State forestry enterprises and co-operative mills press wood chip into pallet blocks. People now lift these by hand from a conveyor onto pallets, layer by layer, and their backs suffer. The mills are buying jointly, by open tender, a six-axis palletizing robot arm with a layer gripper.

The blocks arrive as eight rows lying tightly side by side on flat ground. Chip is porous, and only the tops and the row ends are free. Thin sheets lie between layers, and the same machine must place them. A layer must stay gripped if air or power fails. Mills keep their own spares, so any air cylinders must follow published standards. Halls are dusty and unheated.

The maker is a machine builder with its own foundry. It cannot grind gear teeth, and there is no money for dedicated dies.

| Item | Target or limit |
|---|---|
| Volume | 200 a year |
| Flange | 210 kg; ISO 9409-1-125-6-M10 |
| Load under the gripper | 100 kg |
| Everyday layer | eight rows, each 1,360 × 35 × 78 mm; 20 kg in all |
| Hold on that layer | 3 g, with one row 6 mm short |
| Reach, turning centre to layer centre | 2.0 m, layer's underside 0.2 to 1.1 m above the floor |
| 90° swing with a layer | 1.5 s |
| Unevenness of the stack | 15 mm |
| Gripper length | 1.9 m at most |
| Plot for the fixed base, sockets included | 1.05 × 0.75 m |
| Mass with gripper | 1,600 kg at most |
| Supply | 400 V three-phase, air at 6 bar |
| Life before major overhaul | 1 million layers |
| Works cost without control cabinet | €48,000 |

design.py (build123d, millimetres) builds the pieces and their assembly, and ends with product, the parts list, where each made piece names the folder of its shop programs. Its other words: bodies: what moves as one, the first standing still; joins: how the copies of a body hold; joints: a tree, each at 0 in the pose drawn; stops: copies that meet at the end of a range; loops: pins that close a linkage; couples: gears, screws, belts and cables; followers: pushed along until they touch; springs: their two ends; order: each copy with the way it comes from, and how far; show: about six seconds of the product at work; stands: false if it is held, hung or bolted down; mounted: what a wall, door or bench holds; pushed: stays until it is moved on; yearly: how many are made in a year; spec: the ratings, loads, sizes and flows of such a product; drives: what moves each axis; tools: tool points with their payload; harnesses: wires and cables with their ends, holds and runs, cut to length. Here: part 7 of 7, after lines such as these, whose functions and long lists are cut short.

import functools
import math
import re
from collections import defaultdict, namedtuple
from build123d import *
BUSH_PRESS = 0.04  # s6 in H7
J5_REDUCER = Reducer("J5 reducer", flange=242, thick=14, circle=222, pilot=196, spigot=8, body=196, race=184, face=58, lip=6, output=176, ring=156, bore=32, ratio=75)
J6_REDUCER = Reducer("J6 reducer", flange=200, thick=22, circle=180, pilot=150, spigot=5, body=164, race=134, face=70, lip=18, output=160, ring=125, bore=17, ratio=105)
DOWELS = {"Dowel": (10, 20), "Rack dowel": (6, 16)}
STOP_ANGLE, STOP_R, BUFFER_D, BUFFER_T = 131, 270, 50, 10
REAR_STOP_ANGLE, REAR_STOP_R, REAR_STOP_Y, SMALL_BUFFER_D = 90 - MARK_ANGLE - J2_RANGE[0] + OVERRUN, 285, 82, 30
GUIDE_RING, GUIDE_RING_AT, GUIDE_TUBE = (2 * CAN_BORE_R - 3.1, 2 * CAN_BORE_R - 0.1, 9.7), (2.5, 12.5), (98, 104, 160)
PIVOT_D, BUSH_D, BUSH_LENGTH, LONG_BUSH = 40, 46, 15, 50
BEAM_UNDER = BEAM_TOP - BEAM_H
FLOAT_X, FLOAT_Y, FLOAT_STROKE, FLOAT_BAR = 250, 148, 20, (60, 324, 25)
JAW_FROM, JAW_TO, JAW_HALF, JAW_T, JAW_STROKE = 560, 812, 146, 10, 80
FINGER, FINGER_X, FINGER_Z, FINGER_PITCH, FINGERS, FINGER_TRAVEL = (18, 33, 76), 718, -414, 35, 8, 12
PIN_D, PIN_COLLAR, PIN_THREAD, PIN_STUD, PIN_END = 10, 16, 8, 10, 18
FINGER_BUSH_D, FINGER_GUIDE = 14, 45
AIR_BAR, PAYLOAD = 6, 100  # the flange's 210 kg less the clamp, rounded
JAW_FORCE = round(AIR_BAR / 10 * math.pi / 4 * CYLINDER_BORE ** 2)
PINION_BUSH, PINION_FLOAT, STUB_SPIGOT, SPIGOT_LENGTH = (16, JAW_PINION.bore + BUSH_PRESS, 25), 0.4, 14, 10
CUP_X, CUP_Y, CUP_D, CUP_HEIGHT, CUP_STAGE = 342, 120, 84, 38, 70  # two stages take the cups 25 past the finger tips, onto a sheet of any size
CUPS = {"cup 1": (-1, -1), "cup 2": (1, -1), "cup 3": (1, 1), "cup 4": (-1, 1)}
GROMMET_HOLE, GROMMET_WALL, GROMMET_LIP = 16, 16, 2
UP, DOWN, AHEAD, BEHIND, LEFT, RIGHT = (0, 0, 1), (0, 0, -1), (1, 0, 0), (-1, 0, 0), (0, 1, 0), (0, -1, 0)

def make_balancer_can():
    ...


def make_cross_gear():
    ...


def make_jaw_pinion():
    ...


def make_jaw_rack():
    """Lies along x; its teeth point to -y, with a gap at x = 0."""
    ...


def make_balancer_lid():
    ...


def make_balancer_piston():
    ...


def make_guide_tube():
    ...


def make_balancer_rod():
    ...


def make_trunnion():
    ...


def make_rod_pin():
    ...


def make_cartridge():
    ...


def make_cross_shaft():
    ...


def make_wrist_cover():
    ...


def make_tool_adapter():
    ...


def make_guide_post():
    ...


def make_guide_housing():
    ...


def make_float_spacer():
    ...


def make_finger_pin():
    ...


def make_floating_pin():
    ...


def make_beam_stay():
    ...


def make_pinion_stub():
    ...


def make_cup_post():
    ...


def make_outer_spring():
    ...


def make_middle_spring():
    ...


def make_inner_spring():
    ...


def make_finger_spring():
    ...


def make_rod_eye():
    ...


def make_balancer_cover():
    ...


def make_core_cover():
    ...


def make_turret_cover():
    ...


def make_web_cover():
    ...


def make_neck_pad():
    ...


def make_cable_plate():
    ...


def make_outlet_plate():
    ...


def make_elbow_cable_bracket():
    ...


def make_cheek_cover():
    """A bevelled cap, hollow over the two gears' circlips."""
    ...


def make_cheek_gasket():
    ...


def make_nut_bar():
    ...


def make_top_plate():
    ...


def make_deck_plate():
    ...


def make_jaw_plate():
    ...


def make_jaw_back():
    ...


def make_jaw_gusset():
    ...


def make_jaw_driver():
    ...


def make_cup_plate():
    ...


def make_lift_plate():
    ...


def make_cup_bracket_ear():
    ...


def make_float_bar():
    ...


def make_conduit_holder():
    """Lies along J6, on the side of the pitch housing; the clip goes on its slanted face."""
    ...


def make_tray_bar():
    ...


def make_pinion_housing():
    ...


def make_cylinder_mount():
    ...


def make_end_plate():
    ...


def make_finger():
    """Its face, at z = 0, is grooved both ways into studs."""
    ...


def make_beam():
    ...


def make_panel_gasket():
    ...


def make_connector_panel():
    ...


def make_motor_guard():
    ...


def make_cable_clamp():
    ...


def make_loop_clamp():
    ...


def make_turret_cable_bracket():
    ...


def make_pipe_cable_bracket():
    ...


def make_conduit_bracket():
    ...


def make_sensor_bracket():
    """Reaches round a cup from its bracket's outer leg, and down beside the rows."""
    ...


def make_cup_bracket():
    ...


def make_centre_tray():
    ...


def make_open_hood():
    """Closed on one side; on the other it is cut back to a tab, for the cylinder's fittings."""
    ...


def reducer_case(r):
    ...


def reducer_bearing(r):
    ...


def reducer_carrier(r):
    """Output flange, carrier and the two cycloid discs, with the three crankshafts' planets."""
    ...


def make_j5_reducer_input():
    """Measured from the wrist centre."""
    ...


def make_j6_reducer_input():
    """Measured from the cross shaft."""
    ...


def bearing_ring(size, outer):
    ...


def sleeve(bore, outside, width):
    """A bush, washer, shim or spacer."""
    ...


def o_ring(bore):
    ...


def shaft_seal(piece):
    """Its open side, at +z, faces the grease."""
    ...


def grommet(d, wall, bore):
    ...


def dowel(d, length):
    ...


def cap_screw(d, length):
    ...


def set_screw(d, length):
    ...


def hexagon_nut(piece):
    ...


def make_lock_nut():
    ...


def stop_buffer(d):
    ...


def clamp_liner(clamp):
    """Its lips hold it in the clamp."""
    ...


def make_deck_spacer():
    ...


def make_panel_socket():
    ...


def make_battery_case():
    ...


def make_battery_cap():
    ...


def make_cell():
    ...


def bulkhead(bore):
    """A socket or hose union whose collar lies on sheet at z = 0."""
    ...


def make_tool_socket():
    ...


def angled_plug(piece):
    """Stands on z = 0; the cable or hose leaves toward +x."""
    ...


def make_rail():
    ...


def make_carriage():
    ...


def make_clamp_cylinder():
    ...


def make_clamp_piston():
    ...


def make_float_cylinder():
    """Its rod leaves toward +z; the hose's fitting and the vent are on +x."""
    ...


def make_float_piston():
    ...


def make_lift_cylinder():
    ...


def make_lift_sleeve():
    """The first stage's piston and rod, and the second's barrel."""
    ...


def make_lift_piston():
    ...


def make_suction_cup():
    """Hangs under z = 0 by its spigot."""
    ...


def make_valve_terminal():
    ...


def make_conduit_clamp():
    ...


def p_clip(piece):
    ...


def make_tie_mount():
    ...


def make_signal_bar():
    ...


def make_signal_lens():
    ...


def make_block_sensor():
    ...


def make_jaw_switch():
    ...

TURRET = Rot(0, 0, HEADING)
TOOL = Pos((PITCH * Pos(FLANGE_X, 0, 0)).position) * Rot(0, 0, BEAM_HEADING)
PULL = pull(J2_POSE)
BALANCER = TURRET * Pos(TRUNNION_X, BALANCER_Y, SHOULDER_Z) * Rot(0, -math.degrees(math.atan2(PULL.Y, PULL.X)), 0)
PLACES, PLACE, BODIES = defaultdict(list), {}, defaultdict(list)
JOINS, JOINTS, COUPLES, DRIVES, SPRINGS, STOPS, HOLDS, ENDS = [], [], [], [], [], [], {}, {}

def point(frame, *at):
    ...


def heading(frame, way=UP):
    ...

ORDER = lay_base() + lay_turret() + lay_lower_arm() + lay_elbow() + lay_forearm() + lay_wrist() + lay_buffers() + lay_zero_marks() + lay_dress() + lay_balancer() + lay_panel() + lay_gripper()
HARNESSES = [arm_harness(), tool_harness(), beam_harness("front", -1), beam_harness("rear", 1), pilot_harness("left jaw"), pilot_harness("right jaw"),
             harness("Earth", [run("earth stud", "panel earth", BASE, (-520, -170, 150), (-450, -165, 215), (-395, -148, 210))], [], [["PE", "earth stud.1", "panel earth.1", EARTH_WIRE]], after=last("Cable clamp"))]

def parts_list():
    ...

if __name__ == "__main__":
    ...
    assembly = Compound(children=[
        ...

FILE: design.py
        *[place * shaft_seal("Cheek seal") for place in PLACES["Cheek seal"]],  # Cheek seal
        *[place * make_cartridge() for place in PLACES["Cartridge"]],  # Cartridge
        *[place * make_cross_shaft() for place in PLACES["Cross shaft"]],  # Cross shaft
        *[place * bearing_ring("6002", outer=False) for place in PLACES["Bearing 6002 inner"]],  # Bearing 6002 inner
        *[place * bearing_ring("6002", outer=True) for place in PLACES["Bearing 6002 outer"]],  # Bearing 6002 outer
        *[place * make_cross_gear() for place in PLACES["Cross gear"]],  # Cross gear
        *[place * make_cheek_gasket() for place in PLACES["Cheek gasket"]],  # Cheek gasket
        *[place * make_cheek_cover() for place in PLACES["Cheek cover"]],  # Cheek cover
        *[place * reducer_case(J5_REDUCER) for place in PLACES["J5 reducer case"]],  # J5 reducer case
        *[place * reducer_carrier(J5_REDUCER) for place in PLACES["J5 reducer carrier"]],  # J5 reducer carrier
        *[place * reducer_bearing(J5_REDUCER) for place in PLACES["J5 reducer bearing"]],  # J5 reducer bearing
        *[place * make_j5_reducer_input() for place in PLACES["J5 reducer input"]],  # J5 reducer input
        *[place * make_wrist_cover() for place in PLACES["Wrist cover"]],  # Wrist cover
        *[place * reducer_case(J6_REDUCER) for place in PLACES["J6 reducer case"]],  # J6 reducer case
        *[place * reducer_carrier(J6_REDUCER) for place in PLACES["J6 reducer carrier"]],  # J6 reducer carrier
        *[place * reducer_bearing(J6_REDUCER) for place in PLACES["J6 reducer bearing"]],  # J6 reducer bearing
        *[place * make_j6_reducer_input() for place in PLACES["J6 reducer input"]],  # J6 reducer input
        *[place * stop_buffer(BUFFER_D) for place in PLACES["Stop buffer"]],  # Stop buffer
        *[place * stop_buffer(SMALL_BUFFER_D) for place in PLACES["Small buffer"]],  # Small buffer
        *[place * make_neck_pad() for place in PLACES["Neck pad"]],  # Neck pad
        *[place * make_motor_guard() for place in PLACES["Motor guard"]],  # Motor guard
        *[place * make_turret_cover() for place in PLACES["Turret cover"]],  # Turret cover
        *[place * make_core_cover() for place in PLACES["Core cover"]],  # Core cover
        *[place * make_web_cover() for place in PLACES["Web cover"]],  # Web cover
        *[place * make_pipe_cable_bracket() for place in PLACES["Pipe cable bracket"]],  # Pipe cable bracket
        *[place * make_turret_cable_bracket() for place in PLACES["Turret cable bracket"]],  # Turret cable bracket
        *[place * make_cable_clamp() for place in PLACES["Cable clamp"]],  # Cable clamp
        *[place * clamp_liner("Cable clamp") for place in PLACES["Cable clamp liner"]],  # Cable clamp liner
        *[place * make_cable_plate() for place in PLACES["Cable plate"]],  # Cable plate
        *[place * make_elbow_cable_bracket() for place in PLACES["Elbow cable bracket"]],  # Elbow cable bracket
        *[place * make_outlet_plate() for place in PLACES["Outlet plate"]],  # Outlet plate
        *[place * grommet(GROMMET_HOLE, GROMMET_WALL, 12) for place in PLACES["Grommet"]],  # Grommet
        *[place * make_tool_socket() for place in PLACES["Tool socket"]],  # Tool socket
        *[place * hexagon_nut("Panel nut") for place in PLACES["Panel nut"]],  # Panel nut
        *[place * bulkhead(8) for place in PLACES["Air union"]],  # Air union
        *[place * make_loop_clamp() for place in PLACES["Loop clamp"]],  # Loop clamp
        *[place * clamp_liner("Loop clamp") for place in PLACES["Loop clamp liner"]],  # Loop clamp liner
        *[place * make_conduit_holder() for place in PLACES["Conduit holder"]],  # Conduit holder
        *[place * p_clip("Conduit clip") for place in PLACES["Conduit clip"]],  # Conduit clip
        *[place * make_conduit_clamp() for place in PLACES["Conduit clamp"]],  # Conduit clamp
        *[place * make_balancer_can() for place in PLACES["Balancer can"]],  # Balancer can
        *[place * make_balancer_lid() for place in PLACES["Balancer lid"]],  # Balancer lid
        *[place * make_balancer_rod() for place in PLACES["Balancer rod"]],  # Balancer rod

        *[place * make_balancer_piston() for place in PLACES["Balancer piston"]],  # Balancer piston
        *[place * make_rod_eye() for place in PLACES["Rod eye"]],  # Rod eye
        *[place * sleeve(PIVOT_D, BUSH_D + BUSH_PRESS, LONG_BUSH) for place in PLACES["Long bush"]],  # Long bush
        *[place * make_guide_tube() for place in PLACES["Guide tube"]],  # Guide tube
        *[place * sleeve(*GUIDE_RING) for place in PLACES["Guide ring"]],  # Guide ring
        *[place * make_outer_spring() for place in PLACES["Outer spring"]],  # Outer spring
        *[place * make_middle_spring() for place in PLACES["Middle spring"]],  # Middle spring
        *[place * make_inner_spring() for place in PLACES["Inner spring"]],  # Inner spring
        *[place * sleeve(PIVOT_D, BUSH_D + BUSH_PRESS, BUSH_LENGTH) for place in PLACES["Short bush"]],  # Short bush
        *[place * make_trunnion() for place in PLACES["Trunnion"]],  # Trunnion
        *[place * hexagon_nut("Rod nut") for place in PLACES["Rod nut"]],  # Rod nut
        *[place * make_balancer_cover() for place in PLACES["Balancer cover"]],  # Balancer cover
        *[place * make_rod_pin() for place in PLACES["Rod pin"]],  # Rod pin
        *[place * make_connector_panel() for place in PLACES["Connector panel"]],  # Connector panel
        *[place * make_panel_gasket() for place in PLACES["Panel gasket"]],  # Panel gasket
        *[place * make_panel_socket() for place in PLACES["Panel socket"]],  # Panel socket
        *[place * make_battery_case() for place in PLACES["Battery case"]],  # Battery case
        *[place * make_battery_cap() for place in PLACES["Battery cap"]],  # Battery cap
        *[place * make_cell() for place in PLACES["Cell"]],  # Cell
        *[place * hexagon_nut("Nut M6") for place in PLACES["Nut M6"]],  # Nut M6
        *[place * make_beam() for place in PLACES["Beam"]],  # Beam
        *[place * make_valve_terminal() for place in PLACES["Valve terminal"]],  # Valve terminal
        *[place * make_rail() for place in PLACES["Rail"]],  # Rail
        *[place * make_carriage() for place in PLACES["Carriage"]],  # Carriage
        *[place * make_jaw_plate() for place in PLACES["Jaw plate"]],  # Jaw plate
        *[place * make_jaw_back() for place in PLACES["Jaw back"]],  # Jaw back
        *[place * make_jaw_gusset() for place in PLACES["Jaw gusset"]],  # Jaw gusset
        *[place * make_jaw_driver() for place in PLACES["Jaw driver"]],  # Jaw driver
        *[place * make_jaw_rack() for place in PLACES["Jaw rack"]],  # Jaw rack
        *[place * dowel(*DOWELS["Rack dowel"]) for place in PLACES["Rack dowel"]],  # Rack dowel
        *[place * make_finger() for place in PLACES["Finger"]],  # Finger
        *[place * make_finger_pin() for place in PLACES["Finger pin"]],  # Finger pin
        *[place * make_floating_pin() for place in PLACES["Floating pin"]],  # Floating pin
        *[place * make_finger_spring() for place in PLACES["Finger spring"]],  # Finger spring
        *[place * make_lock_nut() for place in PLACES["Lock nut"]],  # Lock nut
        *[place * sleeve(PIN_D, FINGER_BUSH_D + BUSH_PRESS, FINGER_GUIDE) for place in PLACES["Finger bush"]],  # Finger bush
        *[place * make_cylinder_mount() for place in PLACES["Cylinder mount"]],  # Cylinder mount
        *[place * make_clamp_cylinder() for place in PLACES["Clamp cylinder"]],  # Clamp cylinder
        *[place * make_clamp_piston() for place in PLACES["Clamp piston"]],  # Clamp piston
        *[place * angled_plug("Air elbow") for place in PLACES["Air elbow"]],  # Air elbow
        *[place * angled_plug("Small elbow") for place in PLACES["Small elbow"]],  # Small elbow
        *[place * angled_plug("Check valve") for place in PLACES["Check valve"]],  # Check valve
        *[place * make_beam_stay() for place in PLACES["Beam stay"]],  # Beam stay
        *[place * make_end_plate() for place in PLACES["End plate"]],  # End plate
        *[place * hexagon_nut("Nut M12") for place in PLACES["Nut M12"]],  # Nut M12
        *[place * make_jaw_switch() for place in PLACES["Jaw switch"]],  # Jaw switch
        *[place * make_pinion_stub() for place in PLACES["Pinion stub"]],  # Pinion stub
        *[place * make_jaw_pinion() for place in PLACES["Jaw pinion"]],  # Jaw pinion
        *[place * sleeve(*PINION_BUSH) for place in PLACES["Pinion bush"]],  # Pinion bush
        *[place * make_pinion_housing() for place in PLACES["Pinion housing"]],  # Pinion housing
        *[place * make_cup_bracket() for place in PLACES["Cup bracket"]],  # Cup bracket
        *[place * make_cup_bracket_ear() for place in PLACES["Cup bracket ear"]],  # Cup bracket ear
        *[place * make_nut_bar() for place in PLACES["Nut bar"]],  # Nut bar
        *[place * make_lift_cylinder() for place in PLACES["Lift cylinder"]],  # Lift cylinder
        *[place * make_lift_sleeve() for place in PLACES["Lift sleeve"]],  # Lift sleeve
        *[place * make_lift_piston() for place in PLACES["Lift piston"]],  # Lift piston
        *[place * make_lift_plate() for place in PLACES["Lift plate"]],  # Lift plate
        *[place * make_cup_plate() for place in PLACES["Cup plate"]],  # Cup plate
        *[place * make_cup_post() for place in PLACES["Cup post"]],  # Cup post
        *[place * make_suction_cup() for place in PLACES["Suction cup"]],  # Suction cup
        *[place * angled_plug("Cup elbow") for place in PLACES["Cup elbow"]],  # Cup elbow
        *[place * make_centre_tray() for place in PLACES["Centre tray"]],  # Centre tray
        *[place * make_tray_bar() for place in PLACES["Tray bar"]],  # Tray bar
        *[place * make_sensor_bracket() for place in PLACES["Sensor bracket"]],  # Sensor bracket
        *[place * make_block_sensor() for place in PLACES["Block sensor"]],  # Block sensor
        *[place * hexagon_nut("Nut M4") for place in PLACES["Nut M4"]],  # Nut M4
        *[place * make_tie_mount() for place in PLACES["Tie mount"]],  # Tie mount
        *[place * p_clip("Branch clip") for place in PLACES["Branch clip"]],  # Branch clip
        *[place * make_open_hood() for place in PLACES["Open hood"]],  # Open hood
        *[place * make_deck_plate() for place in PLACES["Deck plate"]],  # Deck plate
        *[place * make_top_plate() for place in PLACES["Top plate"]],  # Top plate
        *[place * make_float_bar() for place in PLACES["Float bar"]],  # Float bar
        *[place * make_guide_post() for place in PLACES["Guide post"]],  # Guide post
        *[place * make_guide_housing() for place in PLACES["Guide housing"]],  # Guide housing
        *[place * make_float_spacer() for place in PLACES["Float spacer"]],  # Float spacer
        *[place * dowel(*DOWELS["Dowel"]) for place in PLACES["Dowel"]],  # Dowel
        *[place * make_deck_spacer() for place in PLACES["Deck spacer"]],  # Deck spacer
        *[place * make_float_cylinder() for place in PLACES["Float cylinder"]],  # Float cylinder
        *[place * make_float_piston() for place in PLACES["Float piston"]],  # Float piston
        *[place * make_signal_bar() for place in PLACES["Signal bar"]],  # Signal bar
        *[place * make_signal_lens() for place in PLACES["Signal lens"]],  # Signal lens
        *[place * make_tool_adapter() for place in PLACES["Tool adapter"]],  # Tool adapter
        *[place * make_conduit_bracket() for place in PLACES["Conduit bracket"]],  # Conduit bracket
        *[place * cap_screw(4, 8) for place in PLACES["Bright screw M4x8"]],  # Bright screw M4x8
        *[place * cap_screw(4, 25) for place in PLACES["Bright screw M4x25"]],  # Bright screw M4x25
        *[place * cap_screw(5, 10) for place in PLACES["Bright screw M5x10"]],  # Bright screw M5x10
        *[place * cap_screw(5, 14) for place in PLACES["Bright screw M5x14"]],  # Bright screw M5x14
        *[place * cap_screw(5, 20) for place in PLACES["Bright screw M5x20"]],  # Bright screw M5x20
        *[place * cap_screw(6, 10) for place in PLACES["Bright screw M6x10"]],  # Bright screw M6x10
        *[place * cap_screw(6, 12) for place in PLACES["Bright screw M6x12"]],  # Bright screw M6x12
        *[place * cap_screw(6, 16) for place in PLACES["Bright screw M6x16"]],  # Bright screw M6x16
        *[place * cap_screw(8, 16) for place in PLACES["Bright screw M8x16"]],  # Bright screw M8x16
        *[place * cap_screw(8, 20) for place in PLACES["Bright screw M8x20"]],  # Bright screw M8x20
        *[place * cap_screw(8, 30) for place in PLACES["Bright screw M8x30"]],  # Bright screw M8x30
        *[place * cap_screw(8, 45) for place in PLACES["Bright screw M8x45"]],  # Bright screw M8x45
        *[place * cap_screw(8, 55) for place in PLACES["Bright screw M8x55"]],  # Bright screw M8x55
        *[place * cap_screw(8, 100) for place in PLACES["Bright screw M8x100"]],  # Bright screw M8x100
        *[place * cap_screw(10, 25) for place in PLACES["Bright screw M10x25"]],  # Bright screw M10x25
        *[place * cap_screw(10, 40) for place in PLACES["Bright screw M10x40"]],  # Bright screw M10x40
        *[place * cap_screw(10, 50) for place in PLACES["Bright screw M10x50"]],  # Bright screw M10x50
        *[place * cap_screw(10, 60) for place in PLACES["Bright screw M10x60"]],  # Bright screw M10x60
        *[place * cap_screw(12, 180) for place in PLACES["Bright screw M12x180"]],  # Bright screw M12x180
        *[place * cap_screw(3, 6) for place in PLACES["Screw M3x6"]],  # Screw M3x6
        *[place * cap_screw(4, 8) for place in PLACES["Screw M4x8"]],  # Screw M4x8
        *[place * cap_screw(4, 10) for place in PLACES["Screw M4x10"]],  # Screw M4x10
        *[place * cap_screw(4, 16) for place in PLACES["Screw M4x16"]],  # Screw M4x16
        *[place * cap_screw(5, 8) for place in PLACES["Screw M5x8"]],  # Screw M5x8
        *[place * cap_screw(5, 10) for place in PLACES["Screw M5x10"]],  # Screw M5x10
        *[place * cap_screw(5, 14) for place in PLACES["Screw M5x14"]],  # Screw M5x14
        *[place * cap_screw(5, 20) for place in PLACES["Screw M5x20"]],  # Screw M5x20
        *[place * cap_screw(5, 25) for place in PLACES["Screw M5x25"]],  # Screw M5x25
        *[place * cap_screw(6, 10) for place in PLACES["Screw M6x10"]],  # Screw M6x10
        *[place * cap_screw(6, 12) for place in PLACES["Screw M6x12"]],  # Screw M6x12
        *[place * cap_screw(6, 16) for place in PLACES["Screw M6x16"]],  # Screw M6x16
        *[place * cap_screw(6, 20) for place in PLACES["Screw M6x20"]],  # Screw M6x20
        *[place * cap_screw(6, 30) for place in PLACES["Screw M6x30"]],  # Screw M6x30
        *[place * cap_screw(8, 12) for place in PLACES["Screw M8x12"]],  # Screw M8x12
        *[place * cap_screw(8, 16) for place in PLACES["Screw M8x16"]],  # Screw M8x16
        *[place * cap_screw(8, 20) for place in PLACES["Screw M8x20"]],  # Screw M8x20
        *[place * cap_screw(8, 25) for place in PLACES["Screw M8x25"]],  # Screw M8x25
        *[place * cap_screw(8, 30) for place in PLACES["Screw M8x30"]],  # Screw M8x30
        *[place * cap_screw(8, 35) for place in PLACES["Screw M8x35"]],  # Screw M8x35
        *[place * cap_screw(8, 40) for place in PLACES["Screw M8x40"]],  # Screw M8x40
        *[place * cap_screw(8, 50) for place in PLACES["Screw M8x50"]],  # Screw M8x50
        *[place * cap_screw(8, 65) for place in PLACES["Screw M8x65"]],  # Screw M8x65
        *[place * cap_screw(8, 80) for place in PLACES["Screw M8x80"]],  # Screw M8x80
        *[place * cap_screw(8, 100) for place in PLACES["Screw M8x100"]],  # Screw M8x100
        *[place * cap_screw(10, 12) for place in PLACES["Screw M10x12"]],  # Screw M10x12
        *[place * cap_screw(10, 25) for place in PLACES["Screw M10x25"]],  # Screw M10x25
        *[place * cap_screw(10, 40) for place in PLACES["Screw M10x40"]],  # Screw M10x40
        *[place * cap_screw(12, 12) for place in PLACES["Screw M12x12"]],  # Screw M12x12
        *[place * cap_screw(12, 35) for place in PLACES["Screw M12x35"]],  # Screw M12x35
        *[place * cap_screw(12, 45) for place in PLACES["Screw M12x45"]],  # Screw M12x45
        *[place * cap_screw(12, 55) for place in PLACES["Screw M12x55"]],  # Screw M12x55
        *[place * cap_screw(12, 80) for place in PLACES["Screw M12x80"]],  # Screw M12x80
        *[place * cap_screw(16, 60) for place in PLACES["Screw M16x60"]],  # Screw M16x60
        *[place * o_ring(90) for place in PLACES["O-ring 90"]],  # O-ring 90
        *[place * o_ring(114) for place in PLACES["O-ring 114"]],  # O-ring 114
        *[place * o_ring(119) for place in PLACES["O-ring 119"]],  # O-ring 119
        *[place * o_ring(125) for place in PLACES["O-ring 125"]],  # O-ring 125
        *[place * o_ring(152) for place in PLACES["O-ring 152"]],  # O-ring 152
        *[place * o_ring(198) for place in PLACES["O-ring 198"]],  # O-ring 198
        *[place * o_ring(200) for place in PLACES["O-ring 200"]],  # O-ring 200
        *[place * o_ring(202) for place in PLACES["O-ring 202"]],  # O-ring 202
        *[place * o_ring(215) for place in PLACES["O-ring 215"]],  # O-ring 215
        *[place * o_ring(318) for place in PLACES["O-ring 318"]],  # O-ring 318
        *[place * o_ring(392) for place in PLACES["O-ring 392"]],  # O-ring 392
        *[place * set_screw(6, 8) for place in PLACES["Set screw M6x8"]],  # Set screw M6x8
        *[place * set_screw(6, 12) for place in PLACES["Set screw M6x12"]],  # Set screw M6x12
        *[place * set_screw(10, 6) for place in PLACES["Set screw M10x6"]],  # Set screw M10x6
        *[place * set_screw(16, 12) for place in PLACES["Set screw M16x12"]],  # Set screw M16x12
    ])

CUPS_DOWN, CUPS_UP = ({cup + stage: travel for cup in CUPS for stage in ("", " sleeve")} for travel in (CUP_STAGE, 0))
product = {
    "name": "Six-axis palletizing robot with block clamp",
    "yearly": 200,
    "pieces": parts_list(),
    "bodies": dict(BODIES),
    "joins": JOINS,  # keys, small inner rings, dowels and seals are drawn at nominal size, and grip by their fits (P9, k5, m6, H8)
    "joints": JOINTS,
    "stops": STOPS,  # the axes end at the controller's limits, but J5 at the bare wrist's 125; the hard stops of J1, J2, J3 and J5 stand about two degrees beyond these ends
    "followers": [{"joint": "swing stop", "between": ["Swing stop-1", "Stop dog-1"], "pushed": True}],
    "loops": [{"between": ["balancer rod", "lower arm"], "at": point(BALANCER, PULL.length, 0, 0), "axis": heading(TURRET, LEFT)}],
    "couples": COUPLES,
    "drives": DRIVES,
    "springs": SPRINGS,
    "harnesses": HARNESSES,
    "tools": [{"on": "Beam-1", "at": point(TOOL, 0, 0, FINGER_Z), "payload_kg": PAYLOAD}],  # midway between the jaws
    "order": ORDER,  # the base stands on a trestle, and the balancer is closed in a press and pinned with the arm upright
    "show": [
        {"move": {"J1": -28, "J2": 14, "J3": -22, "J5": 36, "J6": -28, "float": FLOAT_STROKE}, "seconds": 1.3},
        {"move": {"right jaw": JAW_STROKE}, "seconds": 0.8},
        {"move": {"J1": 15, "J2": -14, "J3": -8, "J4": 14, "J5": -3, "J6": 10, "float": 0}, "seconds": 1.2},
        {"move": {"J1": 62, "J2": 8, "J3": -34, "J4": 0, "J5": 42, "J6": 62}, "seconds": 1.3},
        {"move": {"right jaw": 0} | CUPS_DOWN, "seconds": 0.8},
        {"move": {"J1": 0, "J2": 0, "J3": 0, "J5": 0, "J6": 0} | CUPS_UP, "seconds": 1.4},
    ],
    "stands": False,
    "mounted": ["Base-1"],  # by eight M20 anchors, which belong to the floor
    "spec": {"grams": 1350000, "volts": 400,  # the arm's 1240 kg and an estimated 110 kg of clamp
             "loads": [{"on": "Finger-1", "newtons": round(JAW_FORCE / FINGERS), "way": heading(TOOL, AHEAD), "at": point(PLACE["Finger-1"])},
                       {"on": "Beam-1", "newtons": round(9.81 * PAYLOAD), "way": list(DOWN), "at": point(TOOL, 0, 0, BEAM_UNDER)}]},
}
